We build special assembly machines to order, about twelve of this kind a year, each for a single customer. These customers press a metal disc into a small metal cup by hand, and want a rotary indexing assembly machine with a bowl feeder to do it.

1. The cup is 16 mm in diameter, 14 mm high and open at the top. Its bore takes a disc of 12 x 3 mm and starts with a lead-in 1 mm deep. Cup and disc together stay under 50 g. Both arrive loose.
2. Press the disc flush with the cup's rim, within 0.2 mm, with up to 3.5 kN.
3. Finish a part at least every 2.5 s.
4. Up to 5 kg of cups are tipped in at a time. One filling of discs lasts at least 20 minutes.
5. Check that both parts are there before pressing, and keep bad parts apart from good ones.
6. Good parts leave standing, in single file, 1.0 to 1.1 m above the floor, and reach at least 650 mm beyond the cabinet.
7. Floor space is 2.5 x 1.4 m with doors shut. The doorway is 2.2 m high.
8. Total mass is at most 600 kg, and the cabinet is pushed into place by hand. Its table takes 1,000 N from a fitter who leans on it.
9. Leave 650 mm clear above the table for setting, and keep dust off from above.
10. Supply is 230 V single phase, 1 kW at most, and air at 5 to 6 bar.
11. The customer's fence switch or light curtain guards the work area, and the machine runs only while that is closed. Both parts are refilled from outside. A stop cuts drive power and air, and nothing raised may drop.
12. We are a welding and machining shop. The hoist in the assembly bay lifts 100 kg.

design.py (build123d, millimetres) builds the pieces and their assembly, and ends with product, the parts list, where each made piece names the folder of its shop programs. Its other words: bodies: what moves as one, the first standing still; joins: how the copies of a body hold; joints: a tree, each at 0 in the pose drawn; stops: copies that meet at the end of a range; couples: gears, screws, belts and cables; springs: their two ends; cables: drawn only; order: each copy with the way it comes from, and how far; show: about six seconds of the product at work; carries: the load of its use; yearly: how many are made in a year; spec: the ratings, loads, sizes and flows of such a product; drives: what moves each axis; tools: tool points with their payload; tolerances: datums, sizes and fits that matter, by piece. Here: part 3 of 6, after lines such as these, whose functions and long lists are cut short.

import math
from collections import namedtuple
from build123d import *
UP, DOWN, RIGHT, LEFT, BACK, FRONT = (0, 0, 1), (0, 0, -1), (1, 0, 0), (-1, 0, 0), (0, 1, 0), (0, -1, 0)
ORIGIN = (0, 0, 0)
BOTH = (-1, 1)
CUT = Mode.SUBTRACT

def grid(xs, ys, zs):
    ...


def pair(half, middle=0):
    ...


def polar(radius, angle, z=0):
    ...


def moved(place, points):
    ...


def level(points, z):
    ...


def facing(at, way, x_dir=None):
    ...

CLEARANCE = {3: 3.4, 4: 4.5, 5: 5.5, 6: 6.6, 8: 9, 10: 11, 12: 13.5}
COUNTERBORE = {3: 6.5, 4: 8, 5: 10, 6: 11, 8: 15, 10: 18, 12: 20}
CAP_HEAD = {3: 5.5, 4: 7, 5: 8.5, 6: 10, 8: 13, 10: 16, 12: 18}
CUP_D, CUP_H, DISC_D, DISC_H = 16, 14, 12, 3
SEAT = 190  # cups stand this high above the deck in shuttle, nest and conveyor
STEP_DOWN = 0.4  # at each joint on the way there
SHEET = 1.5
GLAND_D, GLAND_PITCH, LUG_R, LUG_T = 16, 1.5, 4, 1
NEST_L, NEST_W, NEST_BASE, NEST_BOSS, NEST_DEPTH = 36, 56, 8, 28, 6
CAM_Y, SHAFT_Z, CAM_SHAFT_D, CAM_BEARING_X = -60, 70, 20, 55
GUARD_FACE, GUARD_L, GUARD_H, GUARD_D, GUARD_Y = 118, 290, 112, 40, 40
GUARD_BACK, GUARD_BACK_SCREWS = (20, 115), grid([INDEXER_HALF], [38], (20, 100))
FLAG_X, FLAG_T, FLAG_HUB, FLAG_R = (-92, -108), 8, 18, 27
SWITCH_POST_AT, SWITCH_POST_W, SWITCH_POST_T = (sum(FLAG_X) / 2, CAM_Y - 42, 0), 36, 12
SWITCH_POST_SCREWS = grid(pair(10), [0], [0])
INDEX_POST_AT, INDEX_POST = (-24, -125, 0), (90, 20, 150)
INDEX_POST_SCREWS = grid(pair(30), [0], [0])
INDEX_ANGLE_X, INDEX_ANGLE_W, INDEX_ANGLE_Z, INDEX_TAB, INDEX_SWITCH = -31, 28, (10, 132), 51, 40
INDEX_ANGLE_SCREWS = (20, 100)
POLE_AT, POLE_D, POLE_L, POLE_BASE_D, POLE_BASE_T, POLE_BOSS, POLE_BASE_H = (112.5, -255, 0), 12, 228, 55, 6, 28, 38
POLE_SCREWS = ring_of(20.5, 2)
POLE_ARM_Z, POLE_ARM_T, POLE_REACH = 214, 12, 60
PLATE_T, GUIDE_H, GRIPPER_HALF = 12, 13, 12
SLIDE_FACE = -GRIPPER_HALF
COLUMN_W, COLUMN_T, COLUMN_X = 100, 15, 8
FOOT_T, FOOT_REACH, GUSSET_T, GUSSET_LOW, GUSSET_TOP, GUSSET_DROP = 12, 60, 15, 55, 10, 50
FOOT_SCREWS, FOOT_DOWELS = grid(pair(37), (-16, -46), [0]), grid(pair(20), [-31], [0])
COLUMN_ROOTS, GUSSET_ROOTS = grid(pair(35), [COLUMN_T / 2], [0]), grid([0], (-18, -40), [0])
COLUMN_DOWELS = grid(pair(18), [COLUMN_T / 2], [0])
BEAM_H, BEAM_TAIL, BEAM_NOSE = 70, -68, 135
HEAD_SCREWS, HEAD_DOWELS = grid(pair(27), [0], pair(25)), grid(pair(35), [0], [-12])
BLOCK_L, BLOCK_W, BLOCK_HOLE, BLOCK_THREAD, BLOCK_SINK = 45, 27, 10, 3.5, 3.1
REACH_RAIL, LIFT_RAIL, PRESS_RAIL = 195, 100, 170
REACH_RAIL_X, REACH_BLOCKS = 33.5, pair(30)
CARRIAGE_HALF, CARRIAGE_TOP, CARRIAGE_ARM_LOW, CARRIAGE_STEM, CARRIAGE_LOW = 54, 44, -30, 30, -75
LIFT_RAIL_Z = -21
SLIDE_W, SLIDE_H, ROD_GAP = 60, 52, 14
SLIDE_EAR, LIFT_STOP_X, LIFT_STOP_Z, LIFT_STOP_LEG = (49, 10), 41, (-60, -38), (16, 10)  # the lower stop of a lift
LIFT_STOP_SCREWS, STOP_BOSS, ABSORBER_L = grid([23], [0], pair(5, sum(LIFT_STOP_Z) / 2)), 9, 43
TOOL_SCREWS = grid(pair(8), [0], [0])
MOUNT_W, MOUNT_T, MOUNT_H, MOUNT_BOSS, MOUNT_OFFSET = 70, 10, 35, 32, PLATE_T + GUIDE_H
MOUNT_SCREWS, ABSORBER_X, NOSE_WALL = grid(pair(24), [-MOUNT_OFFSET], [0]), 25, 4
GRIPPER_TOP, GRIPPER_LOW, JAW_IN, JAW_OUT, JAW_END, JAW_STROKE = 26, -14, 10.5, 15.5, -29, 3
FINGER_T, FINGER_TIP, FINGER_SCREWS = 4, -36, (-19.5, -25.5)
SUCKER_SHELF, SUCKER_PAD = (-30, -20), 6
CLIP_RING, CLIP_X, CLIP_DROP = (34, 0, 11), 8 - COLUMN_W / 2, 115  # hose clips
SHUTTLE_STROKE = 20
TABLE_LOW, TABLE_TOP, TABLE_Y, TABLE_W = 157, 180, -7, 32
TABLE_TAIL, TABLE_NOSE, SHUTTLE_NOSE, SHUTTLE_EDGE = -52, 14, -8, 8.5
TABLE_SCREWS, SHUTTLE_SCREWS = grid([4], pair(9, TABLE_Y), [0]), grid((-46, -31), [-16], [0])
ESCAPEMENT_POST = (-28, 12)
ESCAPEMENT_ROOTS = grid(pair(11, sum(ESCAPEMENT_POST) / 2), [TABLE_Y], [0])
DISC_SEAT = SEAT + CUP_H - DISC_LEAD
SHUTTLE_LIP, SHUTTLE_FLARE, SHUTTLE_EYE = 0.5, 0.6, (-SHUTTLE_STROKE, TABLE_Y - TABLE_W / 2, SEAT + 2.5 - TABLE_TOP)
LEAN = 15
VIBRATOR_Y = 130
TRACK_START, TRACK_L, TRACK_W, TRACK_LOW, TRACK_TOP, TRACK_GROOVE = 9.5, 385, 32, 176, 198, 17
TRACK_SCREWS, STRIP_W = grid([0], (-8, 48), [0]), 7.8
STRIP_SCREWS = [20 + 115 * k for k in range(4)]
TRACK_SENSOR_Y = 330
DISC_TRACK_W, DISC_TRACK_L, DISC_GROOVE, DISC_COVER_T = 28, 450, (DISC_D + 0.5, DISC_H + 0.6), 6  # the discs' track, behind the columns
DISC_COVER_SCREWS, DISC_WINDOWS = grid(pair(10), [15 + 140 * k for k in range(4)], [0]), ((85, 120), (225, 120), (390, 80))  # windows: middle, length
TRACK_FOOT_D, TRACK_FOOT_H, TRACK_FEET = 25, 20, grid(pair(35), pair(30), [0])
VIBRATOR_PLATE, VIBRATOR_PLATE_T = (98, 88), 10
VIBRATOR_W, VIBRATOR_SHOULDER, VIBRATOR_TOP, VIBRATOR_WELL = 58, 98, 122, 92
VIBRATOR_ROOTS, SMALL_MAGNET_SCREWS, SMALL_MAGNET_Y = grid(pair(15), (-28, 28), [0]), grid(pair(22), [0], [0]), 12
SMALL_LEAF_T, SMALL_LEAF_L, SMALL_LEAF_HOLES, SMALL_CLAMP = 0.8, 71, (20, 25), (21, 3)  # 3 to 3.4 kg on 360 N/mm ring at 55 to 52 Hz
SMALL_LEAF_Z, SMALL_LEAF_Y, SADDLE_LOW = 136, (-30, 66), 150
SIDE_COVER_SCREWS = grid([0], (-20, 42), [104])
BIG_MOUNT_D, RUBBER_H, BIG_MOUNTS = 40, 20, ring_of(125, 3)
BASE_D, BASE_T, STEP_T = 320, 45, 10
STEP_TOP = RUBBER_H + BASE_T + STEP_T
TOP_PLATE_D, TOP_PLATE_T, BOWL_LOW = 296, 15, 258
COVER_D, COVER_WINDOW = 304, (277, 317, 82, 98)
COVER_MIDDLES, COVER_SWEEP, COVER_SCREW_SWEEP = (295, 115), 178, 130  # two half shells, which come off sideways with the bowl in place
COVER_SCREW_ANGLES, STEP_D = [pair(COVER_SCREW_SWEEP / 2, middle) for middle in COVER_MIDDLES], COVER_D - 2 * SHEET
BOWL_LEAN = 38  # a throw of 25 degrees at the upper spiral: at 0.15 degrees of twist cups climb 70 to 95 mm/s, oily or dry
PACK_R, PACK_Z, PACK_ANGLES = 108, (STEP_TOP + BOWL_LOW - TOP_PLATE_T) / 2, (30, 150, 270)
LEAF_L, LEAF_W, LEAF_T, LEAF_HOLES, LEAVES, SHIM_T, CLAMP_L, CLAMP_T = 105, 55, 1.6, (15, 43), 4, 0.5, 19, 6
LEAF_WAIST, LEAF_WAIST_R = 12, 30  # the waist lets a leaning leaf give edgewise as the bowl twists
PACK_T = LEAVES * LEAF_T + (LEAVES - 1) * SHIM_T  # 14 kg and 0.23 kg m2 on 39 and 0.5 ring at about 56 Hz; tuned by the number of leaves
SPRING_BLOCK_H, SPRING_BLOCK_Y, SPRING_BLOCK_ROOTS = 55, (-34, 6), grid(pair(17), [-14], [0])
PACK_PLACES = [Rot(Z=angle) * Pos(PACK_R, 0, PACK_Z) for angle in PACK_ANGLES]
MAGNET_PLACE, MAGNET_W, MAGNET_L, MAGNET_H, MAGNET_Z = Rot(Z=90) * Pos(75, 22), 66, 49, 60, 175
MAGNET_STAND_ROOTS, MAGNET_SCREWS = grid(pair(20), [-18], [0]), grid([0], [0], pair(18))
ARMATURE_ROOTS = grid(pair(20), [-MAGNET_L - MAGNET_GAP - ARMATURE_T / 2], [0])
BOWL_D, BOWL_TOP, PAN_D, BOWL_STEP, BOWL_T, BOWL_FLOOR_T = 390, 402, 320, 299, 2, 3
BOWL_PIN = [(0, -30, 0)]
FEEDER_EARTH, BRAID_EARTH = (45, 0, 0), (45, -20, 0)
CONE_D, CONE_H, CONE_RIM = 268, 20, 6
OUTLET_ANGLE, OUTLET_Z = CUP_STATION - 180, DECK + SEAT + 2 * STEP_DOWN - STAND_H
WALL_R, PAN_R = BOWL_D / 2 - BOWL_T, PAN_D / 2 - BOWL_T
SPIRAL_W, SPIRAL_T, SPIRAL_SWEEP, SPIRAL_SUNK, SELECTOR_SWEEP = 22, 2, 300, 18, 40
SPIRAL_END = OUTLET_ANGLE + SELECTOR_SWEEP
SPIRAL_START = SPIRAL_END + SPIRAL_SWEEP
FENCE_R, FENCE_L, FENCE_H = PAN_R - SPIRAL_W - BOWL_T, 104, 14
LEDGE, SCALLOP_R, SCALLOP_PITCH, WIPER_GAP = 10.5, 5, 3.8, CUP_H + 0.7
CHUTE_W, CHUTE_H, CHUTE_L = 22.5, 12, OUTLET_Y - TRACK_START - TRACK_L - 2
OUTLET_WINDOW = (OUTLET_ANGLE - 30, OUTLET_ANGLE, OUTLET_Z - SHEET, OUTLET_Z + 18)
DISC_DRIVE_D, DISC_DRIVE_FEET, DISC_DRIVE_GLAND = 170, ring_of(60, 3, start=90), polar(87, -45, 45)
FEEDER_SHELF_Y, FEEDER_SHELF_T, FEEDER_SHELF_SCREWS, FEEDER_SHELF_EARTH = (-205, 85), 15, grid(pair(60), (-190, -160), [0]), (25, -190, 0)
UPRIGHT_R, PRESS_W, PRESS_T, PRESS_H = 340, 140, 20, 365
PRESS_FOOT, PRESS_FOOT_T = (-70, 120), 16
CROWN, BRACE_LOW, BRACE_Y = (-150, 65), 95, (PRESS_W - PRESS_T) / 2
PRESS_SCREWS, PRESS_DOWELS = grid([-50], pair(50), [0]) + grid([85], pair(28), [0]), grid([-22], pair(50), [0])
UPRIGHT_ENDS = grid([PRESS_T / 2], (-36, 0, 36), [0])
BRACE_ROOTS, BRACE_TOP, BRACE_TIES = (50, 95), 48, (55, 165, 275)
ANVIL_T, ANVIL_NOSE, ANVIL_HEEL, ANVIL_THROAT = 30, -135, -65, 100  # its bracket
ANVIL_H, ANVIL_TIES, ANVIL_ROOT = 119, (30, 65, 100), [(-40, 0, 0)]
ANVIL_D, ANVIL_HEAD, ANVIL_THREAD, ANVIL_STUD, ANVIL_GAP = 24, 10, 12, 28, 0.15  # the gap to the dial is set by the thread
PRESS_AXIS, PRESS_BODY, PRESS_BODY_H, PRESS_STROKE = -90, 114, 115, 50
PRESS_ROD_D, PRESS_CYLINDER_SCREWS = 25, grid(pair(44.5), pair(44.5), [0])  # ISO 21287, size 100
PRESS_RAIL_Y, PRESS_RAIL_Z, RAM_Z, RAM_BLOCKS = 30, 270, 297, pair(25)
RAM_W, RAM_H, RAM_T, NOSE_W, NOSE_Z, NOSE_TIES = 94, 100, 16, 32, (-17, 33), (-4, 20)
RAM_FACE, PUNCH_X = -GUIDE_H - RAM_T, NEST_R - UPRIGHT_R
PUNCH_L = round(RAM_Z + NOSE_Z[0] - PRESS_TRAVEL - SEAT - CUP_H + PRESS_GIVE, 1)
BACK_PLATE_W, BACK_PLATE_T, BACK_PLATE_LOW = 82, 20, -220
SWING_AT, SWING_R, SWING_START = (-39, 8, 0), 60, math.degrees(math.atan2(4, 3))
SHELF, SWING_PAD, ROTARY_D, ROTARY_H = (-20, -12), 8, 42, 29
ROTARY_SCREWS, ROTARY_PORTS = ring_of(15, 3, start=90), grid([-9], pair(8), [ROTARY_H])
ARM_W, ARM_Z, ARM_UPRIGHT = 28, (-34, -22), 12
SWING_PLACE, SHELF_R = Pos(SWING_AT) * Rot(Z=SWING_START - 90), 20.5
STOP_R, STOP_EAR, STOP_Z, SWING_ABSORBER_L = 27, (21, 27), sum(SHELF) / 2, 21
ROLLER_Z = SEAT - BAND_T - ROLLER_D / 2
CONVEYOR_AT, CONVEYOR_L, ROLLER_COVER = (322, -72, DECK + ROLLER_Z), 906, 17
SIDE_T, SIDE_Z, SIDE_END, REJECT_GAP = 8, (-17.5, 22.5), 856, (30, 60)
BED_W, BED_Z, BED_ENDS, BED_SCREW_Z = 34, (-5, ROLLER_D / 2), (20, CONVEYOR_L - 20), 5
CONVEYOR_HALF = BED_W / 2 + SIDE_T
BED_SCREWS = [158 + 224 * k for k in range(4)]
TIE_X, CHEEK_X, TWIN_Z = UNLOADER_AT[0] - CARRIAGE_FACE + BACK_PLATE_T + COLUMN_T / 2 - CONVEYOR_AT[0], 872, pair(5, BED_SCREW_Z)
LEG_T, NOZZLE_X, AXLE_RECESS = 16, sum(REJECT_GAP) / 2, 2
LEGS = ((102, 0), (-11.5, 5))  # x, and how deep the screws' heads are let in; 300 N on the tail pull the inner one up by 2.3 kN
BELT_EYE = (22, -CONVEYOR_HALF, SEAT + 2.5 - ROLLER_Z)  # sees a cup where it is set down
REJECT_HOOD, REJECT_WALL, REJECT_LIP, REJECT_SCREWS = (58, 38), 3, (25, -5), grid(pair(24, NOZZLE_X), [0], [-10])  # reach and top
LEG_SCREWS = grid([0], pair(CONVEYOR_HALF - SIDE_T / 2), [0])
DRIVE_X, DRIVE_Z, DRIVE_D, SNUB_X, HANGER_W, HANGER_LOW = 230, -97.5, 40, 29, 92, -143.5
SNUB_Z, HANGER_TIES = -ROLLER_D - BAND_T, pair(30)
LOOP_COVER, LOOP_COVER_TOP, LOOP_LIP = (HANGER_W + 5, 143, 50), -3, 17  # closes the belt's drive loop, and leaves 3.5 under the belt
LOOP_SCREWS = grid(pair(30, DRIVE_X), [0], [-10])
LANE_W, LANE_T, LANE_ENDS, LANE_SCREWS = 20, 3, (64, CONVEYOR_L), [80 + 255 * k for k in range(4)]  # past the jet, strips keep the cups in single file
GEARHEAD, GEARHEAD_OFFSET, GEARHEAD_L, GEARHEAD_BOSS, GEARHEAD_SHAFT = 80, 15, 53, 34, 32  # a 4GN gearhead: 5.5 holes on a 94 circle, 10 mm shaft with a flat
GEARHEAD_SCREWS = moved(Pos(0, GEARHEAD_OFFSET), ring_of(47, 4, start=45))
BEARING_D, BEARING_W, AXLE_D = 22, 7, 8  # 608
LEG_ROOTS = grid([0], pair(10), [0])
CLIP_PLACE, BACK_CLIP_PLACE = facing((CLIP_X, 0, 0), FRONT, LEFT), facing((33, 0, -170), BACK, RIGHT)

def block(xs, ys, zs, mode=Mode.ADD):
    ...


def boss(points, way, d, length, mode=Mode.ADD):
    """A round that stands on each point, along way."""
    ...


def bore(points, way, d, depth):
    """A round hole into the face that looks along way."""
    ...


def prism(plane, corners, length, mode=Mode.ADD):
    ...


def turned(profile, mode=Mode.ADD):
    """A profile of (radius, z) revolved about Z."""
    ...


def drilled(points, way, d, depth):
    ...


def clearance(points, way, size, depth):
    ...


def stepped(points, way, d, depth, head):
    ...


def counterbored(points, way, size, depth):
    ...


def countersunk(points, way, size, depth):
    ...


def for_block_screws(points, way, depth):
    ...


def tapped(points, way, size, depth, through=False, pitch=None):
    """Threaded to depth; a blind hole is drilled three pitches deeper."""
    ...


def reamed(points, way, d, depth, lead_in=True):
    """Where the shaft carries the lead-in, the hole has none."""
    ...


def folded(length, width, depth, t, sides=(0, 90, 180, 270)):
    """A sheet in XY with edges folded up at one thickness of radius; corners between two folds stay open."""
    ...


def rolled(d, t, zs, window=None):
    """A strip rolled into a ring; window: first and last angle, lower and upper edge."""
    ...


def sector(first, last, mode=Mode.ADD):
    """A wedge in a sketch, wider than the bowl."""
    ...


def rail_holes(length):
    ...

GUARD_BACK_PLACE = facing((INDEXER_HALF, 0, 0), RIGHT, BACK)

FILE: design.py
def make_guard_back():  # closes the guard between indexer and motor
    with BuildPart() as part:
        block(GUARD_BACK, (2, GUARD_H), (0, SHEET))
        fillet(part.edges().filter_by(Axis.Z), 4)
        clearance(level(moved(GUARD_BACK_PLACE.inverse(), GUARD_BACK_SCREWS), SHEET), UP, 4, SHEET)
    return part.part


def make_cam_flag():
    with BuildPart() as part:
        with BuildSketch() as outline:
            Circle(FLAG_R)
            Polygon((0, 0), polar(2 * FLAG_R, -45)[:2], polar(2 * FLAG_R, 45)[:2], align=None, mode=Mode.INTERSECT)
            Circle(FLAG_HUB)
            fillet(outline.vertices().filter_by(lambda v: abs(math.hypot(v.X, v.Y) - FLAG_HUB) < 0.01 and v.X > 0), 4.5)
        extrude(amount=FLAG_T)
        reamed([(0, 0, FLAG_T)], UP, CAM_SHAFT_D, FLAG_T, lead_in=False)
        tapped([(-FLAG_HUB, 0, FLAG_T / 2)], LEFT, 4, FLAG_HUB - 8, through=True)
    return part.part


SWITCH_HOLES = [(x - SWITCH_POST_AT[0], -SWITCH_POST_T / 2, SHAFT_Z) for x in FLAG_X]


def make_switch_post():
    with BuildPart() as part:
        block(pair(SWITCH_POST_W / 2), pair(SWITCH_POST_T / 2), (0, SHAFT_Z + 14))
        tapped(SWITCH_HOLES, FRONT, 8, SWITCH_POST_T, through=True, pitch=1)
        tapped(SWITCH_POST_SCREWS, DOWN, 5, 12)
    return part.part


def make_index_post():
    width, t, high = INDEX_POST
    with BuildPart() as part:
        block(pair(width / 2), pair(t / 2), (0, high))
        tapped(grid([INDEX_ANGLE_X], [-t / 2], INDEX_ANGLE_SCREWS), FRONT, 4, 10)
        tapped(INDEX_POST_SCREWS, DOWN, 6, 12)
    return part.part


def make_index_angle():
    low, top = INDEX_ANGLE_Z
    with BuildPart() as part:
        folded(INDEX_TAB, INDEX_ANGLE_W, top - low, 2, sides=(0,))
        drilled([(INDEX_TAB / 2 - INDEX_SWITCH, 0, 0)], DOWN, 8.4, 2)
        clearance([(INDEX_TAB / 2, 0, top - z) for z in INDEX_ANGLE_SCREWS], RIGHT, 4, 2)
    return part.part


POLE_BASE_PROFILE = [(POLE_BASE_D / 2, 0), (POLE_BASE_D / 2, POLE_BASE_T - 0.5), (POLE_BASE_D / 2 - 0.5, POLE_BASE_T), (POLE_BOSS / 2, POLE_BASE_T), (POLE_BOSS / 2, POLE_BASE_H - 1), (POLE_BOSS / 2 - 1, POLE_BASE_H)]
POLE_SET_SCREW = (0, POLE_BOSS / 2, 24)


def make_pole_base():
    with BuildPart() as part:
        turned([(0, 0), *POLE_BASE_PROFILE, (0, POLE_BASE_H)])
        drilled([(0, 0, POLE_BASE_H)], UP, POLE_D + 0.1, POLE_BASE_H)
        clearance(level(POLE_SCREWS, POLE_BASE_T), UP, 5, POLE_BASE_T)
        tapped([POLE_SET_SCREW], BACK, 5, POLE_BOSS / 2 - 4, through=True)
    return part.part


def make_pole():
    with BuildPart() as part:
        boss([ORIGIN], UP, POLE_D, POLE_L)
    return part.part


def make_pole_arm():
    with BuildPart() as part:
        block(pair(11), (-POLE_BOSS / 2, POLE_REACH + 10), (0, POLE_ARM_T))
        fillet(part.edges().filter_by(Axis.Z), 4)
        drilled([(0, 0, POLE_ARM_T)], UP, POLE_D + 0.1, POLE_ARM_T)
        tapped([(0, POLE_REACH, POLE_ARM_T)], UP, 8, POLE_ARM_T, through=True, pitch=1)
        tapped([(0, -POLE_BOSS / 2, POLE_ARM_T / 2)], FRONT, 5, POLE_BOSS / 2 - 4, through=True)
    return part.part


# ==== Transfer units and unloader ====


def gusset_ties(high):
    return grid([0], [0], (50, high - FOOT_T - GUSSET_DROP - 70))


def make_column_foot():
    with BuildPart() as part:
        block(pair(COLUMN_W / 2), (-FOOT_REACH, COLUMN_T), (0, FOOT_T))
        counterbored(level(FOOT_SCREWS, FOOT_T), UP, 8, FOOT_T)
        reamed(level(FOOT_DOWELS, FOOT_T), UP, 6, FOOT_T)
        counterbored(COLUMN_ROOTS + GUSSET_ROOTS, DOWN, 6, FOOT_T)
        reamed(COLUMN_DOWELS, DOWN, 6, FOOT_T)
    return part.part


def make_column(high, carries_conveyor=False):
    head = Pos(0, 0, high - FOOT_T - BEAM_H / 2)
    with BuildPart() as part:
        block(pair(COLUMN_W / 2), (0, COLUMN_T), (0, high - FOOT_T))
        counterbored(moved(head, HEAD_SCREWS), FRONT, 6, COLUMN_T)
        reamed(moved(head, HEAD_DOWELS), FRONT, 6, COLUMN_T)
        counterbored(moved(Pos(0, COLUMN_T), gusset_ties(high)), BACK, 6, COLUMN_T)
        tapped(COLUMN_ROOTS, DOWN, 6, 17)
        reamed(COLUMN_DOWELS, DOWN, 6, 14)
        bore(COLUMN_DOWELS, DOWN, 5.8, 14.5)  # the drill goes ahead of the reamer
        with Locations(level(COLUMN_DOWELS, 14.5)):
            Cone(2.9, 0, 1.7, align=(Align.CENTER, Align.CENTER, Align.MIN), mode=CUT)
        if carries_conveyor:
            tapped([(-COLUMN_W / 2, COLUMN_T / 2, ROLLER_Z + BED_SCREW_Z - FOOT_T)], LEFT, 8, 16)
        else:
            tapped([(CLIP_X, 0, high - FOOT_T - CLIP_DROP)], FRONT, 4, 8.5)
    return part.part


def make_gusset(high):
    top = high - FOOT_T - GUSSET_DROP
    with BuildPart() as part:
        prism(Plane.YZ.offset(-GUSSET_T / 2), [(0, 0), (0, top), (-GUSSET_TOP, top), (-GUSSET_LOW, 20), (-GUSSET_LOW, 0)], GUSSET_T)
        tapped(gusset_ties(high), BACK, 6, 14)
        tapped(GUSSET_ROOTS, DOWN, 6, 17)
    return part.part


REACH_RAIL_PLACE, LIFT_RAIL_PLACE = facing((REACH_RAIL_X, 0, 0), BACK, RIGHT), facing((0, 0, LIFT_RAIL_Z), BACK, UP)
REACH_MOUNT = facing((BEAM_TAIL, MOUNT_OFFSET - PLATE_T / 2, 0), LEFT, UP)
LIFT_MOUNT = Pos(0, MOUNT_OFFSET - PLATE_T / 2, CARRIAGE_TOP)
REACH_STOP = facing((BEAM_NOSE, MOUNT_OFFSET - PLATE_T / 2, 0), RIGHT, DOWN)
LIFT_STOP_AT = (LIFT_STOP_X, MOUNT_OFFSET - PLATE_T / 2, LIFT_STOP_Z[0])
BLOCK_SCREWS = grid(pair(BLOCK_HOLE), [0], pair(BLOCK_HOLE))


def make_beam():
    back = Pos(COLUMN_X, -PLATE_T)
    with BuildPart() as part:
        block((BEAM_TAIL, BEAM_NOSE), (-PLATE_T, 0), pair(BEAM_H / 2))
        tapped(moved(REACH_RAIL_PLACE, rail_holes(REACH_RAIL)), BACK, 3, PLATE_T, through=True)
        tapped(moved(back, HEAD_SCREWS), FRONT, 6, PLATE_T, through=True)
        reamed(moved(back, HEAD_DOWELS), FRONT, 6, PLATE_T)
        tapped(moved(REACH_MOUNT, MOUNT_SCREWS), LEFT, 5, 9.5)
        tapped(moved(REACH_STOP, MOUNT_SCREWS), RIGHT, 5, 9.5)
    return part.part


def make_carriage():
    half = [(CARRIAGE_HALF, CARRIAGE_TOP), (CARRIAGE_HALF, CARRIAGE_ARM_LOW), (CARRIAGE_STEM, CARRIAGE_ARM_LOW), (CARRIAGE_STEM, CARRIAGE_LOW)]
    with BuildPart() as part:
        with BuildSketch(Plane.XZ) as outline:
            Polygon(*half, *[(-x, z) for x, z in half[::-1]], align=None)
            fillet(outline.vertices().filter_by(lambda v: abs(v.X) < CARRIAGE_HALF - 1), 7)
        extrude(amount=PLATE_T, dir=FRONT)
        for_block_screws([p for x in REACH_BLOCKS for p in moved(Pos(x, 0), BLOCK_SCREWS)], BACK, PLATE_T)
        tapped(moved(LIFT_RAIL_PLACE, rail_holes(LIFT_RAIL)), BACK, 3, PLATE_T, through=True)
        tapped(moved(LIFT_MOUNT, MOUNT_SCREWS), UP, 5, 9.5)
        tapped([(-CARRIAGE_HALF, -PLATE_T / 2, 0)], LEFT, 5, 10)
        tapped(LIFT_STOP_SCREWS, BACK, 4, PLATE_T, through=True)
    return part.part


def make_back_plate():
    back = Pos(0, -BACK_PLATE_T)
    with BuildPart() as part:
        block(pair(BACK_PLATE_W / 2), (-BACK_PLATE_T, 0), (BACK_PLATE_LOW, CARRIAGE_TOP))
        tapped(moved(LIFT_RAIL_PLACE, rail_holes(LIFT_RAIL)), BACK, 3, 8)
        tapped(moved(BACK_CLIP_PLACE, [ORIGIN]) + LIFT_STOP_SCREWS, BACK, 4, 8.5)
        tapped(moved(back, HEAD_SCREWS), FRONT, 6, 14)
        reamed(moved(back, HEAD_DOWELS), FRONT, 6, BACK_PLATE_T)
        tapped(moved(LIFT_MOUNT, MOUNT_SCREWS), UP, 5, 9.5)
    return part.part


def make_slide():
    with BuildPart() as part:
        block(pair(SLIDE_W / 2), (-PLATE_T, 0), pair(SLIDE_H / 2))
        block((0, SLIDE_EAR[0]), (-PLATE_T, 0), (SLIDE_H / 2 - SLIDE_EAR[1], SLIDE_H / 2))  # lands on the lower shock absorber
        fillet(part.edges().filter_by(Axis.Y).group_by(Axis.Z)[1].sort_by(Axis.X)[0], 6.5)
        for_block_screws(BLOCK_SCREWS, BACK, PLATE_T)
        tapped(TOOL_SCREWS, BACK, 4, PLATE_T, through=True)
        tapped([(0, -PLATE_T / 2, SLIDE_H / 2)], UP, 5, 10)
    return part.part


def make_cylinder_mount():
    half = MOUNT_BOSS / 2
    with BuildPart() as part:
        block(pair(MOUNT_W / 2), (-MOUNT_OFFSET - 7, half), (0, MOUNT_T))
        block(pair(half), pair(half), (0, MOUNT_H))
        fillet(part.edges().filter_by(Axis.Z), 2)
        bore([ORIGIN], DOWN, 20, MOUNT_H - NOSE_WALL)
        drilled([(0, 0, MOUNT_H)], UP, 10.2, NOSE_WALL)
        tapped([(ABSORBER_X, 0, MOUNT_T)], UP, 8, MOUNT_T, through=True, pitch=1)
        counterbored(level(MOUNT_SCREWS, MOUNT_T), UP, 5, MOUNT_T)
    return part.part


def make_reach_stop():  # on the beam's nose; origin on its shock absorber
    with BuildPart() as part:
        block(pair(MOUNT_W / 2), (-MOUNT_OFFSET - 7, STOP_BOSS), (0, MOUNT_T))
        fillet(part.edges().filter_by(Axis.Z), 2)
        tapped([(0, 0, MOUNT_T)], UP, 8, MOUNT_T, through=True, pitch=1)
        counterbored(level(MOUNT_SCREWS, MOUNT_T), UP, 5, MOUNT_T)
    return part.part


def make_lift_stop():  # its leg lies under the slide; origin as on the carriage
    (x, y, low), (start, t) = LIFT_STOP_AT, LIFT_STOP_LEG
    with BuildPart() as part:
        block((start, x + STOP_BOSS), (0, t), LIFT_STOP_Z)
        block(pair(STOP_BOSS, x), (0, y + STOP_BOSS), LIFT_STOP_Z)
        fillet(part.edges().filter_by(Axis.Z).group_by(Axis.Y)[1].sort_by(Axis.X)[-1], 4.5)
        tapped([LIFT_STOP_AT], DOWN, 8, LIFT_STOP_Z[1] - low, through=True, pitch=1)
        counterbored(moved(Pos(0, t), LIFT_STOP_SCREWS), BACK, 4, t)
    return part.part


def make_finger():
    with BuildPart() as part:
        block((JAW_OUT, JAW_OUT + FINGER_T), pair(7), (FINGER_TIP, GRIPPER_LOW - 2))
        block((JAW_IN - 2, JAW_OUT), pair(7), (FINGER_TIP, JAW_END - 1))
        boss([(JAW_IN - CUP_D / 2, 0, FINGER_TIP)], UP, CUP_D, 10, CUT)
        clearance(grid([JAW_OUT + FINGER_T], [0], FINGER_SCREWS), RIGHT, 3, FINGER_T)
    return part.part


def make_sucker_holder():
    pad = SLIDE_FACE + SUCKER_PAD
    with BuildPart() as part:
        block(pair(14), (SLIDE_FACE, pad), (SUCKER_SHELF[0], 8))
        block(pair(14), (SLIDE_FACE, 8), SUCKER_SHELF)
        clearance(moved(Pos(0, pad), TOOL_SCREWS), BACK, 4, SUCKER_PAD)
        tapped([(0, 0, SUCKER_SHELF[1])], UP, 8, SUCKER_SHELF[1] - SUCKER_SHELF[0], through=True, pitch=1)
    return part.part

STOP_WAY, SWING_STOP_HOLES = polar(1, SWING_START + 90), moved(SWING_PLACE, grid([STOP_EAR[0]], pair(STOP_R), [STOP_Z]))


def make_swing_bracket():  # a shelf for the actuator, with an ear for each shock absorber
    (x, y, _), (near, far), tip = SWING_AT, STOP_EAR, STOP_R + 5
    pad, t = SLIDE_FACE + SWING_PAD, SHELF[1] - SHELF[0]
    first_ear = moved(SWING_PLACE, [(far, SHELF_R - 2), (far, tip), (near, tip), (near, SHELF_R)])
    round_end = moved(SWING_PLACE, [(-SHELF_R, SHELF_R), (-SHELF_R, -SHELF_R)])
    second_ear = moved(SWING_PLACE, [(near, -SHELF_R), (near, -tip), (far, -tip), (far, 5 - STOP_R)])
    past_slide = (-SLIDE_W / 2 - 2, SLIDE_FACE + 2)
    outline = [(-14, SLIDE_FACE), (14, SLIDE_FACE), (14, pad), *first_ear, *round_end, *second_ear, past_slide]
    inside_corners = [first_ear[0], first_ear[-1], second_ear[0], past_slide]
    with BuildPart() as part:
        block(pair(14), (SLIDE_FACE, pad), (SHELF[0], 10))
        with BuildSketch(Plane.XY.offset(SHELF[0])) as shelf:
            Polygon(*[p[:2] for p in outline], align=None)
            for corners, radius in ((round_end, SHELF_R - 0.5), (inside_corners, 4.2)):
                fillet(shelf.vertices().filter_by(lambda v: any(math.dist((v.X, v.Y), p[:2]) < 0.01 for p in corners)), radius)
        extrude(amount=t)
        tapped(SWING_STOP_HOLES, STOP_WAY, 4, far - near, through=True, pitch=0.5)
        drilled([(x, y, SHELF[1])], UP, 14, t)
        counterbored(moved(Pos(x, y, SHELF[0]), ROTARY_SCREWS), DOWN, 3, t)
        clearance(moved(Pos(0, pad), TOOL_SCREWS), BACK, 4, SWING_PAD)
    return part.part


ARM_HUB, ARM_SLIT, ARM_CLAMP = 16, 1, (-ARM_W / 2, -9.5, sum(ARM_Z) / 2)  # a slit hub, and a set screw on the shaft's flat


def make_swing_arm():
    face = SWING_R - GRIPPER_HALF
    with BuildPart() as part:
        block(pair(ARM_W / 2), (-ARM_HUB, face), ARM_Z)
        fillet(part.edges().filter_by(Axis.Z).group_by(Axis.Y)[0], 2)
        block(pair(ARM_W / 2), (face - ARM_UPRIGHT, face), (ARM_Z[0], 8))
        block(pair(ARM_W / 2), (STOP_R - 5, face), (ARM_Z[0], STOP_Z + 3))  # meets the stops
        reamed([(0, 0, ARM_Z[0])], DOWN, 6, ARM_Z[1] - ARM_Z[0])
        counterbored([ARM_CLAMP], LEFT, 4, ARM_W / 2 - ARM_SLIT)
        tapped([ARM_CLAMP], LEFT, 4, ARM_W, through=True)
        tapped([(-ARM_W / 2, 0, sum(ARM_Z) / 2)], LEFT, 4, ARM_W / 2 - 2, through=True)
        block(pair(ARM_SLIT / 2), (-ARM_HUB, 0), ARM_Z, CUT)
        tapped(moved(Pos(0, face), TOOL_SCREWS), BACK, 4, ARM_UPRIGHT, through=True)
    return part.part


# ==== Escapements ====


def make_escapement_post():
    with BuildPart() as part:
        block(ESCAPEMENT_POST, pair(TABLE_W / 2, TABLE_Y), (0, TABLE_LOW))
        tapped(level(TABLE_SCREWS, TABLE_LOW), UP, 4, 12)
        tapped(ESCAPEMENT_ROOTS, DOWN, 6, 12)
    return part.part


SHUTTLE_GRIP = 11


def make_shuttle(seat, part_d, play, pocket_depth, eye=False):
    """The part slides in from the track through a flared mouth; one that is not picked comes back, and stands against the queue."""
    high, r, edge = seat + pocket_depth - TABLE_TOP, (part_d + play) / 2, part_d / 2 + SHUTTLE_LIP
    mouth_side = [(r, 0), (r, edge - 3), (r + SHUTTLE_FLARE, edge)]
    with BuildPart() as part:
        block((TABLE_TAIL, SHUTTLE_NOSE), (TABLE_Y - TABLE_W / 2, edge), (0, high))
        bore([(-SHUTTLE_STROKE, 0, high)], UP, 2 * r, pocket_depth)
        prism(Plane.XY.offset(high - pocket_depth), [(s * x - SHUTTLE_STROKE, y) for s in BOTH for x, y in mouth_side[::s]], pocket_depth, CUT)
        stepped(level(SHUTTLE_SCREWS, high), UP, CLEARANCE[3], high, (COUNTERBORE[3], high - SHUTTLE_GRIP))
        if eye:
            tapped([SHUTTLE_EYE], FRONT, 4, 0.5 - SHUTTLE_EYE[1] - r, through=True)
    return part.part


def make_cup_shuttle():
    return make_shuttle(SEAT, CUP_D, 0.6, NEST_DEPTH, True)


def make_disc_shuttle():
    return make_shuttle(DISC_SEAT, DISC_D, 0.4, DISC_H + 0.2)


# ==== Tracks ====

LEAN_NORMAL = Vector(0, math.cos(math.radians(LEAN)), -math.sin(math.radians(LEAN)))
SMALL_LEAF_PLACES = [facing((0, y, SMALL_LEAF_Z), LEAN_NORMAL * s, (-s, 0, 0)) for y, s in zip(SMALL_LEAF_Y, BOTH)]
VIBRATOR_LOW = TRACK_FOOT_H + VIBRATOR_PLATE_T
TRACK_Y = TRACK_START - VIBRATOR_Y


def leaning(end, z, inset=0):
    """Where the face for the front (0) or back (1) leaf lies at height z."""
    return SMALL_LEAF_Y[end] + (z - SMALL_LEAF_Z) * math.tan(math.radians(LEAN)) + inset * (1 - 2 * end), z


VIBRATOR_EARTHS, TRACK_EARTH = grid(pair(12), [leaning(1, VIBRATOR_SHOULDER)[0]], [65]), (0, 110, TRACK_LOW)


def leaf_seats(up, z0):
    across, along = SMALL_LEAF_HOLES
    for place, s in zip(SMALL_LEAF_PLACES, BOTH):
        tapped(moved(Pos(0, 0, -z0) * place, grid(pair(across), [up * along], [0])), tuple(LEAN_NORMAL * s), 5, 10)


def make_track_foot(high):
    with BuildPart() as part:
        boss([ORIGIN], UP, TRACK_FOOT_D, high)
        clearance([(0, 0, high)], UP, 6, high)
    return part.part


def make_vibrator_plate():
    with BuildPart() as part:
        block(pair(VIBRATOR_PLATE[0] / 2), pair(VIBRATOR_PLATE[1] / 2), (0, VIBRATOR_PLATE_T))
        fillet(part.edges().filter_by(Axis.Z), 10)
        tapped(TRACK_FEET, DOWN, 6, VIBRATOR_PLATE_T, through=True)
        clearance(VIBRATOR_ROOTS, DOWN, 6, VIBRATOR_PLATE_T)
    return part.part


def make_vibrator_base():
    front, back = leaning(0, VIBRATOR_SHOULDER), leaning(1, VIBRATOR_SHOULDER)
    side = [(front[0], VIBRATOR_LOW), (back[0], VIBRATOR_LOW), back, leaning(1, VIBRATOR_TOP), leaning(0, VIBRATOR_TOP), front]
    well = VIBRATOR_WELL - VIBRATOR_LOW
    with BuildPart() as part:
        prism(Plane.YZ.offset(-VIBRATOR_W / 2), [(y, z - VIBRATOR_LOW) for y, z in side], VIBRATOR_W)
        block(pair(VIBRATOR_W), pair(24, SMALL_MAGNET_Y), (well, VIBRATOR_TOP), CUT)
        leaf_seats(-1, VIBRATOR_LOW)
        tapped(VIBRATOR_ROOTS, DOWN, 6, 12)
        tapped(moved(Pos(0, SMALL_MAGNET_Y, well), SMALL_MAGNET_SCREWS), UP, 4, 10)
        for s in BOTH:
            tapped(moved(Pos(s * VIBRATOR_W / 2, 0, -VIBRATOR_LOW), SIDE_COVER_SCREWS), (s, 0, 0), 4, 6.5)
        tapped(moved(Pos(0, 0, -VIBRATOR_LOW), VIBRATOR_EARTHS), BACK, 4, 8.5)
    return part.part


SADDLE_W, SADDLE_SINK = VIBRATOR_W - 2, 8
SMALL_LEAF_SCREWS, SMALL_CLAMP_SCREWS = (grid(pair(SMALL_LEAF_HOLES[0]), ys, [0]) for ys in (pair(SMALL_LEAF_HOLES[1]), [0]))


def make_saddle():
    high = TRACK_LOW - SADDLE_LOW
    side = [leaning(0, SADDLE_LOW), leaning(1, SADDLE_LOW), leaning(1, TRACK_LOW), leaning(0, TRACK_LOW)]
    with BuildPart() as part:
        prism(Plane.YZ.offset(-SADDLE_W / 2), [(y, z - SADDLE_LOW) for y, z in side], SADDLE_W)
        leaf_seats(1, SADDLE_LOW)
        stepped(TRACK_SCREWS, DOWN, CLEARANCE[5], high, (COUNTERBORE[5], SADDLE_SINK))
        counterbored(moved(Pos(0, SMALL_MAGNET_Y, high), SMALL_MAGNET_SCREWS), UP, 4, high)
    return part.part


def make_leaf(width, length, t, holes, size):
    with BuildPart() as part:
        block(pair(width / 2), pair(length / 2), (0, t))
        fillet(part.edges().filter_by(Axis.Z), 1.5)
        clearance(holes, DOWN, size, t)
    return part.part


def make_vibrator_cover():
    with BuildPart() as part:
        prism(Plane.XY, [leaning(0, 98, 1.5), leaning(1, 98, 1.5), leaning(1, 170, 1.5), leaning(0, 170, 1.5)], 1)
        clearance([(y, z, 0) for _, y, z in SIDE_COVER_SCREWS], DOWN, 4, 1)
    return part.part


STRIP_X = (TRACK_W - STRIP_W) / 2


def track_bar(width, length, groove, floor):
    block(pair(width / 2), (0, length), (0, TRACK_TOP - TRACK_LOW))
    block(pair(groove / 2), (0, length), (floor - TRACK_LOW, TRACK_TOP - TRACK_LOW), CUT)
    tapped(moved(Pos(0, -TRACK_Y), TRACK_SCREWS), DOWN, 5, 8.5)
    tapped(moved(Pos(0, -TRACK_Y, -TRACK_LOW), [TRACK_EARTH]), DOWN, 4, 8.5)


def make_track():
    high = TRACK_TOP - TRACK_LOW
    with BuildPart() as part:
        track_bar(TRACK_W, TRACK_L, TRACK_GROOVE, SEAT + STEP_DOWN)
        tapped(grid(pair(STRIP_X), STRIP_SCREWS, [high]), UP, 3, 6)
        tapped([(TRACK_W / 2, TRACK_SENSOR_Y, high - 4)], RIGHT, 4, (TRACK_W - TRACK_GROOVE) / 2, through=True)
    return part.part


def make_disc_track():
    with BuildPart() as part:
        track_bar(DISC_TRACK_W, DISC_TRACK_L, DISC_GROOVE[0], TRACK_TOP - DISC_GROOVE[1])
        tapped(level(DISC_COVER_SCREWS, TRACK_TOP - TRACK_LOW), UP, 3, 7.5)
    return part.part


def make_disc_track_cover():  # keeps the discs from climbing on each other
    with BuildPart() as part:
        block(pair(DISC_TRACK_W / 2), (0, DISC_TRACK_L), (0, DISC_COVER_T))
        with BuildSketch():
            for y, length in DISC_WINDOWS:
                with Locations((0, y)):
                    SlotOverall(length, DISC_COVER_T, rotation=90)
        extrude(amount=DISC_COVER_T, mode=CUT)
        clearance(DISC_COVER_SCREWS, DOWN, 3, DISC_COVER_T)
        tapped([(0, TRACK_SENSOR_Y, DISC_COVER_T)], UP, 4, DISC_COVER_T, through=True)
    return part.part


def make_feeder_shelf():
    with BuildPart() as part:
        block(pair(DISC_DRIVE_D / 2), FEEDER_SHELF_Y, (-FEEDER_SHELF_T, 0))
        fillet(part.edges().filter_by(Axis.Z), 15)
        clearance(FEEDER_SHELF_SCREWS, UP, 8, FEEDER_SHELF_T)
        clearance(DISC_DRIVE_FEET, UP, 6, FEEDER_SHELF_T)
        tapped([FEEDER_SHELF_EARTH], UP, 4, FEEDER_SHELF_T, through=True)
    return part.part


def make_track_strip():
    with BuildPart() as part:
        block(pair(STRIP_W / 2), (0, TRACK_L), (0, SHEET))
        clearance(grid([0], STRIP_SCREWS, [0]), DOWN, 3, SHEET)
    return part.part


# ==== Bowl feeder ====

LEAF_NORMAL = Vector(0, math.cos(math.radians(BOWL_LEAN)), -math.sin(math.radians(BOWL_LEAN)))
LEAF_FRAME = facing(ORIGIN, LEAF_NORMAL, RIGHT)
PACK_ENDS = (Location(), Rot(X=180))
BLOCK_DROP = Pos(0, 0, STEP_TOP - PACK_Z)
LEAF_SCREWS, CLAMP_HOLES = (grid(pair(LEAF_HOLES[0]), ys, [0]) for ys in (pair(LEAF_HOLES[1]), [0]))
LOWER_ROOTS, UPPER_ROOTS = ([p for pack in PACK_PLACES for p in level(moved(pack * end, SPRING_BLOCK_ROOTS), 0)] for end in PACK_ENDS)
BASE_SCREWS = LOWER_ROOTS + moved(MAGNET_PLACE, MAGNET_STAND_ROOTS)
TOP_PLATE_SCREWS = UPPER_ROOTS + moved(MAGNET_PLACE, ARMATURE_ROOTS)


def make_feeder_base():
    with BuildPart() as part:
        boss([ORIGIN], UP, BASE_D, BASE_T)
        clearance(BASE_SCREWS, DOWN, 8, BASE_T)
        drilled([ORIGIN], DOWN, 20, BASE_T)
        tapped([FEEDER_EARTH], DOWN, 4, 8.5)
        tapped(BIG_MOUNTS, DOWN, 8, 13)
    return part.part


def make_feeder_step():
    with BuildPart() as part:
        boss([ORIGIN], UP, STEP_D, STEP_T)
        clearance(BASE_SCREWS, DOWN, 8, STEP_T)
        tapped([(0, 0, STEP_T)], UP, GLAND_D, STEP_T, through=True, pitch=GLAND_PITCH)
        tapped(level([FEEDER_EARTH, BRAID_EARTH], STEP_T), UP, 4, STEP_T, through=True)
        for angle in COVER_SCREW_ANGLES[0] + COVER_SCREW_ANGLES[1]:
            tapped([polar(STEP_D / 2, angle, STEP_T / 2)], polar(1, angle), 4, 8)
    return part.part


def make_bowl_leaf():
    with BuildPart() as part:
        add(make_leaf(LEAF_W, LEAF_L, LEAF_T, LEAF_SCREWS, 8))
        bore(grid(pair(LEAF_WAIST / 2 + LEAF_WAIST_R), [0], [0]), DOWN, 2 * LEAF_WAIST_R, LEAF_T)
    return part.part


def make_spring_block():
    (toe, back), slope = SPRING_BLOCK_Y, math.tan(math.radians(BOWL_LEAN))
    edge = PACK_T / 2 / LEAF_NORMAL.Y + (SPRING_BLOCK_H + STEP_TOP - PACK_Z) * slope
    side = [(back, 0), (back, SPRING_BLOCK_H), (edge, SPRING_BLOCK_H), (toe, SPRING_BLOCK_H - (edge - toe) / slope), (toe, 0)]
    with BuildPart() as part:
        prism(Plane.YZ.offset(-LEAF_W / 2), side, LEAF_W)
        tapped(moved(BLOCK_DROP.inverse() * LEAF_FRAME * Pos(0, LEAF_HOLES[1], PACK_T / 2), CLAMP_HOLES), tuple(-LEAF_NORMAL), 8, 18.5)
        tapped(SPRING_BLOCK_ROOTS, DOWN, 8, 17.5)
    return part.part


MAGNET_BACK, MAGNET_SHIM_HOLES = SHIM_T + 12, [(x, z, 0) for x, _, z in MAGNET_SCREWS]  # the shim's thickness sets the air gap


def make_magnet_stand():
    middle = MAGNET_Z - STEP_TOP
    with BuildPart() as part:
        block(pair(MAGNET_W / 2), (SHIM_T, MAGNET_BACK), (0, middle + MAGNET_H / 2))
        block(pair(MAGNET_W / 2), (-32, SHIM_T), (0, 20))
        tapped(MAGNET_STAND_ROOTS, DOWN, 8, 20, through=True)
        clearance(moved(Pos(0, MAGNET_BACK, middle), MAGNET_SCREWS), BACK, 6, MAGNET_BACK - SHIM_T)
    return part.part


def make_top_plate():
    with BuildPart() as part:
        boss([ORIGIN], DOWN, TOP_PLATE_D, TOP_PLATE_T)
        countersunk(TOP_PLATE_SCREWS, UP, 8, TOP_PLATE_T)
        tapped([ORIGIN], UP, 12, TOP_PLATE_T, through=True)
        reamed(BOWL_PIN, UP, 6, TOP_PLATE_T)
        tapped([FEEDER_EARTH], UP, 4, TOP_PLATE_T, through=True)
    return part.part


COVER_Z, COVER_SCREW_Z = (STEP_TOP - STEP_T, BOWL_LOW - 2), STEP_TOP - STEP_T / 2


def make_feeder_cover(half):
    """The front (0) or the rear (1) half shell."""
    middle = COVER_MIDDLES[half]
    with BuildPart() as part:
        rolled(COVER_D, SHEET, COVER_Z, None if half else COVER_WINDOW)
        prism(Plane.XY, [(0, 0), *(polar(COVER_D, middle + share * COVER_SWEEP)[:2] for share in (-0.5, 0, 0.5))], BOWL_LOW, Mode.INTERSECT)
        for angle in COVER_SCREW_ANGLES[half]:
            clearance([polar(COVER_D / 2, angle, COVER_SCREW_Z)], polar(1, angle), 4, 2 * SHEET)
    return part.part


def sink_spiral(outer, t):
    """The notch out of which a spiral rises, so that its start is flush."""
    with BuildSketch() as notch:
        sector(SPIRAL_START - SPIRAL_SUNK, SPIRAL_START + 0.2)
        Circle(outer - SPIRAL_W - 0.2, mode=CUT)
    extrude(notch.sketch, t, mode=CUT)


def make_bowl_floor():
    with BuildPart() as part:
        boss([ORIGIN], UP, 2 * PAN_R, BOWL_FLOOR_T)
        sink_spiral(PAN_R, BOWL_FLOOR_T)
        clearance([ORIGIN], DOWN, 12, BOWL_FLOOR_T)
        drilled(BOWL_PIN, DOWN, 6.3, BOWL_FLOOR_T)
    return part.part


PAN_Z, WALL_Z = (BOWL_LOW, BOWL_STEP - BOWL_T), (BOWL_STEP - BOWL_T, BOWL_TOP)


def make_bowl_pan():
    with BuildPart() as part:
        rolled(PAN_D, BOWL_T, PAN_Z)
    return part.part


def make_bowl_step():  # its ear is the landing at the top of the lower spiral
    ear = moved(Rot(Z=SPIRAL_END), [(FENCE_R, -0.5), (FENCE_R, -FENCE_L), (PAN_R + 12, -0.5)])
    with BuildPart() as part:
        rolled(2 * WALL_R, WALL_R - PAN_R - 0.1, (0, BOWL_T))
        prism(Plane.XY, [p[:2] for p in ear], BOWL_T)
        sink_spiral(WALL_R, BOWL_T)
    return part.part


def make_fence():  # leads the cups off the landing, out to the upper spiral
    with BuildPart() as part:
        block((-FENCE_L, -0.5), (0, FENCE_H), (0, BOWL_T))
    return part.part


def make_selector():  # a cup's base bridges the scallops; a cup on its rim tips back into the bowl
    last, narrow = SELECTOR_SWEEP - 0.2, SELECTOR_SWEEP - 12
    lead_in = [polar(WALL_R - SPIRAL_W, last), polar(WALL_R - LEDGE, narrow), polar(WALL_R - 5, narrow), polar(WALL_R - 5, last)]
    with BuildPart() as part:
        with BuildSketch():
            Circle(WALL_R)
            sector(0, last, Mode.INTERSECT)
            Circle(WALL_R - LEDGE, mode=CUT)
            Polygon(*[p[:2] for p in lead_in], align=None)
            with Locations([polar(WALL_R - 2 * SCALLOP_R, 5 + k * SCALLOP_PITCH) for k in range(4)]):
                Circle(SCALLOP_R, mode=CUT)
        extrude(amount=BOWL_T)
    return part.part


def make_wiper():  # standing cups pass under it; lying and stacked ones are pushed off the ledge
    wedge = [polar(WALL_R - 13, 23), polar(BOWL_D, 23), polar(BOWL_D, SELECTOR_SWEEP), polar(WALL_R - 2, SELECTOR_SWEEP)]
    with BuildPart() as part:
        with BuildSketch():
            Polygon(*[p[:2] for p in wedge], align=None)
            Circle(WALL_R, mode=Mode.INTERSECT)
        extrude(amount=BOWL_T)
    return part.part


def make_bowl_wall():
    with BuildPart() as part:
        rolled(BOWL_D, BOWL_T, WALL_Z, OUTLET_WINDOW)
    return part.part


SELECTOR_Z, SPIRAL_FEET = OUTLET_Z + STEP_DOWN, (BOWL_LOW + BOWL_FLOOR_T - 0.1, BOWL_STEP - 0.1)  # top faces
LOWER_SPIRAL = (PAN_R - SPIRAL_W / 2, BOWL_STEP + STEP_DOWN - SPIRAL_FEET[0])  # radius, rise
UPPER_SPIRAL = (WALL_R - SPIRAL_W / 2, SELECTOR_Z + STEP_DOWN - SPIRAL_FEET[1])


def make_spiral(radius, rise):
    """Flat bar wound on edge: it starts on +X and climbs clockwise."""
    path = Edge.make_helix(rise * 360 / SPIRAL_SWEEP, rise, radius, lefthand=True)
    with BuildPart() as part:
        with BuildSketch(Plane(path @ 0, x_dir=RIGHT, z_dir=path % 0)):
            Rectangle(SPIRAL_W, SPIRAL_T)
        sweep(path=path, is_frenet=True)
    return part.part


def make_chute():
    with BuildPart() as part:
        folded(CHUTE_L, CHUTE_W, CHUTE_H, SHEET, sides=(90, 270))
    return part.part


CONE_PROFILE = [(CONE_D / 2, 0), (CONE_D / 2, CONE_RIM), (15, CONE_H)]


def make_bowl_cone():
    with BuildPart() as part:
        turned([(0, 0), *CONE_PROFILE, (0, CONE_H)])
        clearance([(0, 0, CONE_H)], UP, 12, CONE_H)
    return part.part


# ==== Press ====

UPRIGHT_H = PRESS_H - PRESS_FOOT_T
PRESS_RAIL_PLACES = [facing((0, y, PRESS_RAIL_Z), LEFT, UP) for y in pair(PRESS_RAIL_Y)]
PRESS_FOOT_TIES = UPRIGHT_ENDS + grid(BRACE_ROOTS, pair(BRACE_Y), [0]) + ANVIL_ROOT
CROWN_SCREWS = UPRIGHT_ENDS + grid([BRACE_TOP], pair(BRACE_Y), [0])
RAM_SCREWS = [(RAM_FACE, y + dy, z + dz) for y in pair(PRESS_RAIL_Y) for z in RAM_BLOCKS for dy, _, dz in BLOCK_SCREWS]


def make_press_foot():
    with BuildPart() as part:
        block(PRESS_FOOT, pair(PRESS_W / 2), (0, PRESS_FOOT_T))
        counterbored(level(PRESS_SCREWS, PRESS_FOOT_T), UP, 8, PRESS_FOOT_T)
        reamed(level(PRESS_DOWELS, PRESS_FOOT_T), UP, 6, PRESS_FOOT_T)
        counterbored(PRESS_FOOT_TIES, DOWN, 8, PRESS_FOOT_T)
    return part.part


def make_upright():
    with BuildPart() as part:
        block((0, PRESS_T), pair(PRESS_W / 2), (0, UPRIGHT_H))
        tapped([p for place in PRESS_RAIL_PLACES for p in moved(Pos(0, 0, -PRESS_FOOT_T) * place, rail_holes(PRESS_RAIL))], LEFT, 3, 8)
        counterbored(grid([0], pair(BRACE_Y), BRACE_TIES), LEFT, 8, PRESS_T)
        counterbored(grid([PRESS_T], [0], ANVIL_TIES), RIGHT, 8, PRESS_T)
        tapped(UPRIGHT_ENDS, DOWN, 8, 15)
        tapped(level(UPRIGHT_ENDS, UPRIGHT_H), UP, 8, 16)
    return part.part


def make_brace():
    heel = PRESS_T + BRACE_LOW
    with BuildPart() as part:
        prism(Plane.XZ.offset(-PRESS_T / 2), [(PRESS_T, 0), (heel, 0), (heel, 15), (CROWN[1], UPRIGHT_H), (PRESS_T, UPRIGHT_H)], PRESS_T)
        tapped(grid([PRESS_T], [0], BRACE_TIES), LEFT, 8, 16)
        tapped(grid(BRACE_ROOTS, [0], [0]), DOWN, 8, 15)
        tapped([(BRACE_TOP, 0, UPRIGHT_H)], UP, 8, 16)
    return part.part


def make_crown():
    with BuildPart() as part:
        block(CROWN, pair(PRESS_W / 2), (0, PRESS_T))
        bore([(PRESS_AXIS, 0, PRESS_T)], UP, 36, PRESS_T)
        counterbored(level(CROWN_SCREWS, PRESS_T), UP, 8, PRESS_T)
        counterbored(moved(Pos(PRESS_AXIS, 0), PRESS_CYLINDER_SCREWS), DOWN, 10, PRESS_T)
    return part.part


def make_anvil():  # the underside of its head at z = 0
    r, stud = ANVIL_D / 2, ANVIL_THREAD / 2
    with BuildPart() as part:
        turned([(0, -ANVIL_HEAD), (r - 0.5, -ANVIL_HEAD), (r, 0.5 - ANVIL_HEAD), (r, 0), (stud - 1.3, 0), (stud - 1.3, 3), (stud, 3), (stud, ANVIL_STUD - 1), (stud - 1, ANVIL_STUD), (0, ANVIL_STUD)])
        drilled([(0, r, -3.5)], BACK, 4, ANVIL_D)  # for a tommy bar
    return part.part


def make_anvil_bracket():
    with BuildPart() as part:
        prism(Plane.XZ.offset(-ANVIL_T / 2), [(0, 0), (0, ANVIL_H), (ANVIL_NOSE, ANVIL_H), (ANVIL_NOSE, ANVIL_THROAT), (ANVIL_NOSE + 35, ANVIL_THROAT), (ANVIL_HEEL, 60), (ANVIL_HEEL, 0)], ANVIL_T)
        fillet(part.edges().filter_by(Axis.Y).filter_by(lambda e: ANVIL_NOSE + 1 < e.center().X < -1 and e.center().Z > 1), 20)
        tapped(grid([0], [0], ANVIL_TIES), RIGHT, 8, 16)
        tapped(ANVIL_ROOT, DOWN, 8, 15)
        tapped([(PUNCH_X, 0, ANVIL_H)], UP, ANVIL_THREAD, ANVIL_H - ANVIL_THROAT + 2, through=True)
    return part.part


def make_ram_plate():
    with BuildPart() as part:
        block((RAM_FACE, -GUIDE_H), pair(RAM_W / 2), pair(RAM_H / 2))
        for_block_screws(RAM_SCREWS, LEFT, RAM_T)
        counterbored(grid([-GUIDE_H], [0], NOSE_TIES), RIGHT, 8, RAM_T)
    return part.part


def make_ram_nose():
    low, top = NOSE_Z
    with BuildPart() as part:
        block((PUNCH_X - 15, RAM_FACE), pair(NOSE_W / 2), NOSE_Z)
        counterbored([(PRESS_AXIS, 0, low)], DOWN, 12, top - low)
        tapped([(PUNCH_X, 0, low)], DOWN, 10, 17)
        tapped(grid([RAM_FACE], [0], NOSE_TIES), RIGHT, 8, 20)
    return part.part


PUNCH_STUD, PUNCH_COLLAR, PUNCH_TIP = 14, 20, DISC_D - 0.4


def make_punch():  # its collar bears at z = 0
    tip, collar = PUNCH_TIP / 2, PUNCH_COLLAR / 2
    with BuildPart() as part:
        turned([(0, -PUNCH_L), (tip - 0.5, -PUNCH_L), (tip, 0.5 - PUNCH_L), (tip, -16), (collar, -12), (collar, 0), (3.9, 0), (3.9, 3), (5, 3), (5, PUNCH_STUD - 1), (4, PUNCH_STUD), (0, PUNCH_STUD)])
        drilled([(0, collar, -6)], BACK, 4, PUNCH_COLLAR)  # for a tommy bar
    return part.part


# ==== Conveyor ====


def axle_hole(x, front):
    if front:
        stepped([(x, -SIDE_T / 2, 0)], FRONT, AXLE_D + 0.1, SIDE_T, (14, AXLE_RECESS))
    else:
        tapped([(x, -SIDE_T / 2, 0)], FRONT, 6, SIDE_T, through=True)


def make_conveyor_side(front):
    low, top = SIDE_Z
    out = FRONT if front else BACK
    face = out[1] * SIDE_T / 2
    with BuildPart() as part:
        block((-ROLLER_COVER, SIDE_END), pair(SIDE_T / 2), SIDE_Z)
        axle_hole(0, front)
        counterbored(grid(BED_SCREWS, [face], [BED_SCREW_Z]), out, 4, SIDE_T)
        tapped(grid(LANE_SCREWS, [0], [top]), UP, 3, 6.5)
        for x, sunk in LEGS:
            if sunk:
                block((-ROLLER_COVER, x + 5), pair(SIDE_T), (top - sunk, top), CUT)
            clearance([(x, 0, top - sunk)], UP, 4, top - sunk - low)
        if front:
            block(REJECT_GAP, pair(SIDE_T), (SEAT - ROLLER_Z - 0.5, top), CUT)
            bore([(TIE_X, face, BED_SCREW_Z)], out, CAP_HEAD[8] + 1, SIDE_T)  # this side comes off for a new belt, and the tie screw stays in
            tapped(moved(Pos(0, face), [(BELT_EYE[0], 0, BELT_EYE[2]), *REJECT_SCREWS, *LOOP_SCREWS]), out, 4, SIDE_T, through=True)
        else:
            clearance([(TIE_X, face, BED_SCREW_Z)], out, 8, SIDE_T)
            clearance([(DRIVE_X + x, face, BED_SCREW_Z) for x in HANGER_TIES], out, 5, SIDE_T)
            tapped([(NOZZLE_X, 0, top)], UP, 3, 4.5)
    return part.part


def make_cheek(front):  # origin on the tail roller's axis
    with BuildPart() as part:
        block((SIDE_END + 2 - CONVEYOR_L, ROLLER_COVER), pair(SIDE_T / 2), SIDE_Z)
        fillet(part.edges().filter_by(Axis.Y).group_by(Axis.X)[-1], 6)
        with BuildSketch(Plane.XZ):
            with Locations([(CHEEK_X - CONVEYOR_L, z) for z in TWIN_Z]):
                SlotOverall(16, CLEARANCE[5])
        extrude(amount=SIDE_T, both=True, mode=CUT)
        axle_hole(0, front)
    return part.part


def make_bed():
    with BuildPart() as part:
        block(BED_ENDS, pair(BED_W / 2), BED_Z)
        for s in BOTH:
            tapped(grid(BED_SCREWS, [s * BED_W / 2], [BED_SCREW_Z]), (0, s, 0), 4, 10.5)
            tapped(grid([CHEEK_X], [s * BED_W / 2], TWIN_Z), (0, s, 0), 5, 10)
        tapped([(DRIVE_X + x, BED_W / 2, BED_SCREW_Z) for x in HANGER_TIES], BACK, 5, 11)
        clearance([(TIE_X, BED_W / 2, BED_SCREW_Z)], BACK, 8, BED_W)
    return part.part


LEG_H = ROLLER_Z + SIDE_Z[0]


def make_conveyor_leg():
    with BuildPart() as part:
        block(pair(LEG_T / 2), pair(CONVEYOR_HALF), (0, LEG_H))
        tapped(level(LEG_SCREWS, LEG_H), UP, 4, 12)
        tapped(LEG_ROOTS, DOWN, 6, 12)
    return part.part


HANGER_FACE, HANGER_BACK = BED_W / 2, CONVEYOR_HALF + SIDE_T
GEARHEAD_PLACE, HANGER_STEP = facing((0, CONVEYOR_HALF, DRIVE_Z), FRONT, RIGHT), DRIVE_Z + GEARHEAD_OFFSET + GEARHEAD / 2 + 1


def make_motor_hanger():
    t = HANGER_BACK - HANGER_FACE
    with BuildPart() as part:
        block(pair(HANGER_W / 2), (HANGER_FACE, HANGER_BACK), (HANGER_LOW, SIDE_Z[0]))
        block(pair(HANGER_W / 2), (CONVEYOR_HALF, HANGER_BACK), (SIDE_Z[0], BED_Z[1]))
        block(pair(HANGER_W), (CONVEYOR_HALF, HANGER_BACK), (HANGER_LOW, HANGER_STEP), CUT)  # 23 of the short shaft reach into the roller
        bore([(0, HANGER_FACE, DRIVE_Z)], FRONT, GEARHEAD_BOSS + 0.5, t)
        tapped(moved(GEARHEAD_PLACE, level(GEARHEAD_SCREWS, SIDE_T)), FRONT, 5, SIDE_T, through=True)
        tapped(grid(pair(SNUB_X), [HANGER_FACE], [SNUB_Z]), FRONT, 6, t, through=True)
        clearance(grid(HANGER_TIES, [HANGER_BACK], [BED_SCREW_Z]), BACK, 5, SIDE_T)
    return part.part


def make_reject_hood():  # y = 0 lies on the conveyor's front side; a cup that is blown in strikes the far wall and drops into the bin
    (reach, top), t, low, (lip, lip_z) = REJECT_HOOD, REJECT_WALL, SIDE_Z[0], REJECT_LIP
    width, sill, slope = REJECT_GAP[1] - REJECT_GAP[0], SEAT - ROLLER_Z - 1, 18
    with BuildPart() as part:
        prism(Plane.YZ.offset(REJECT_GAP[0] - t), [(0, low), (0, top), (slope - reach, top), (-reach, top - slope), (-reach, low)], width + 2 * t)
        block(pair(30, NOZZLE_X), (-t, 0), (low, low + 15))
        prism(Plane.YZ.offset(REJECT_GAP[0]), [(0, sill), (0, top - t), (slope + 1.2 - reach, top - t), (t - reach, top - slope - 1.2), (t - reach, low), (-lip, low), (-lip, lip_z)], width, CUT)
        bore(REJECT_SCREWS, BACK, CLEARANCE[4], t)
    return part.part


def make_loop_cover():  # its folds reach round the rollers to the motor hanger; its lip lies on the front side
    (length, high, deep), top = LOOP_COVER, LOOP_COVER[1] / 2
    with BuildPart() as part:
        folded(length, high, deep, SHEET, sides=(0, 180, 270))
        for s in BOTH:
            block((s * (length / 2 - 2 * SHEET), s * length), (top - LOOP_LIP, high), (0, deep), CUT)
        clearance([(x - DRIVE_X, top + z - LOOP_COVER_TOP, 0) for x, _, z in LOOP_SCREWS], DOWN, 4, SHEET)
    return part.part
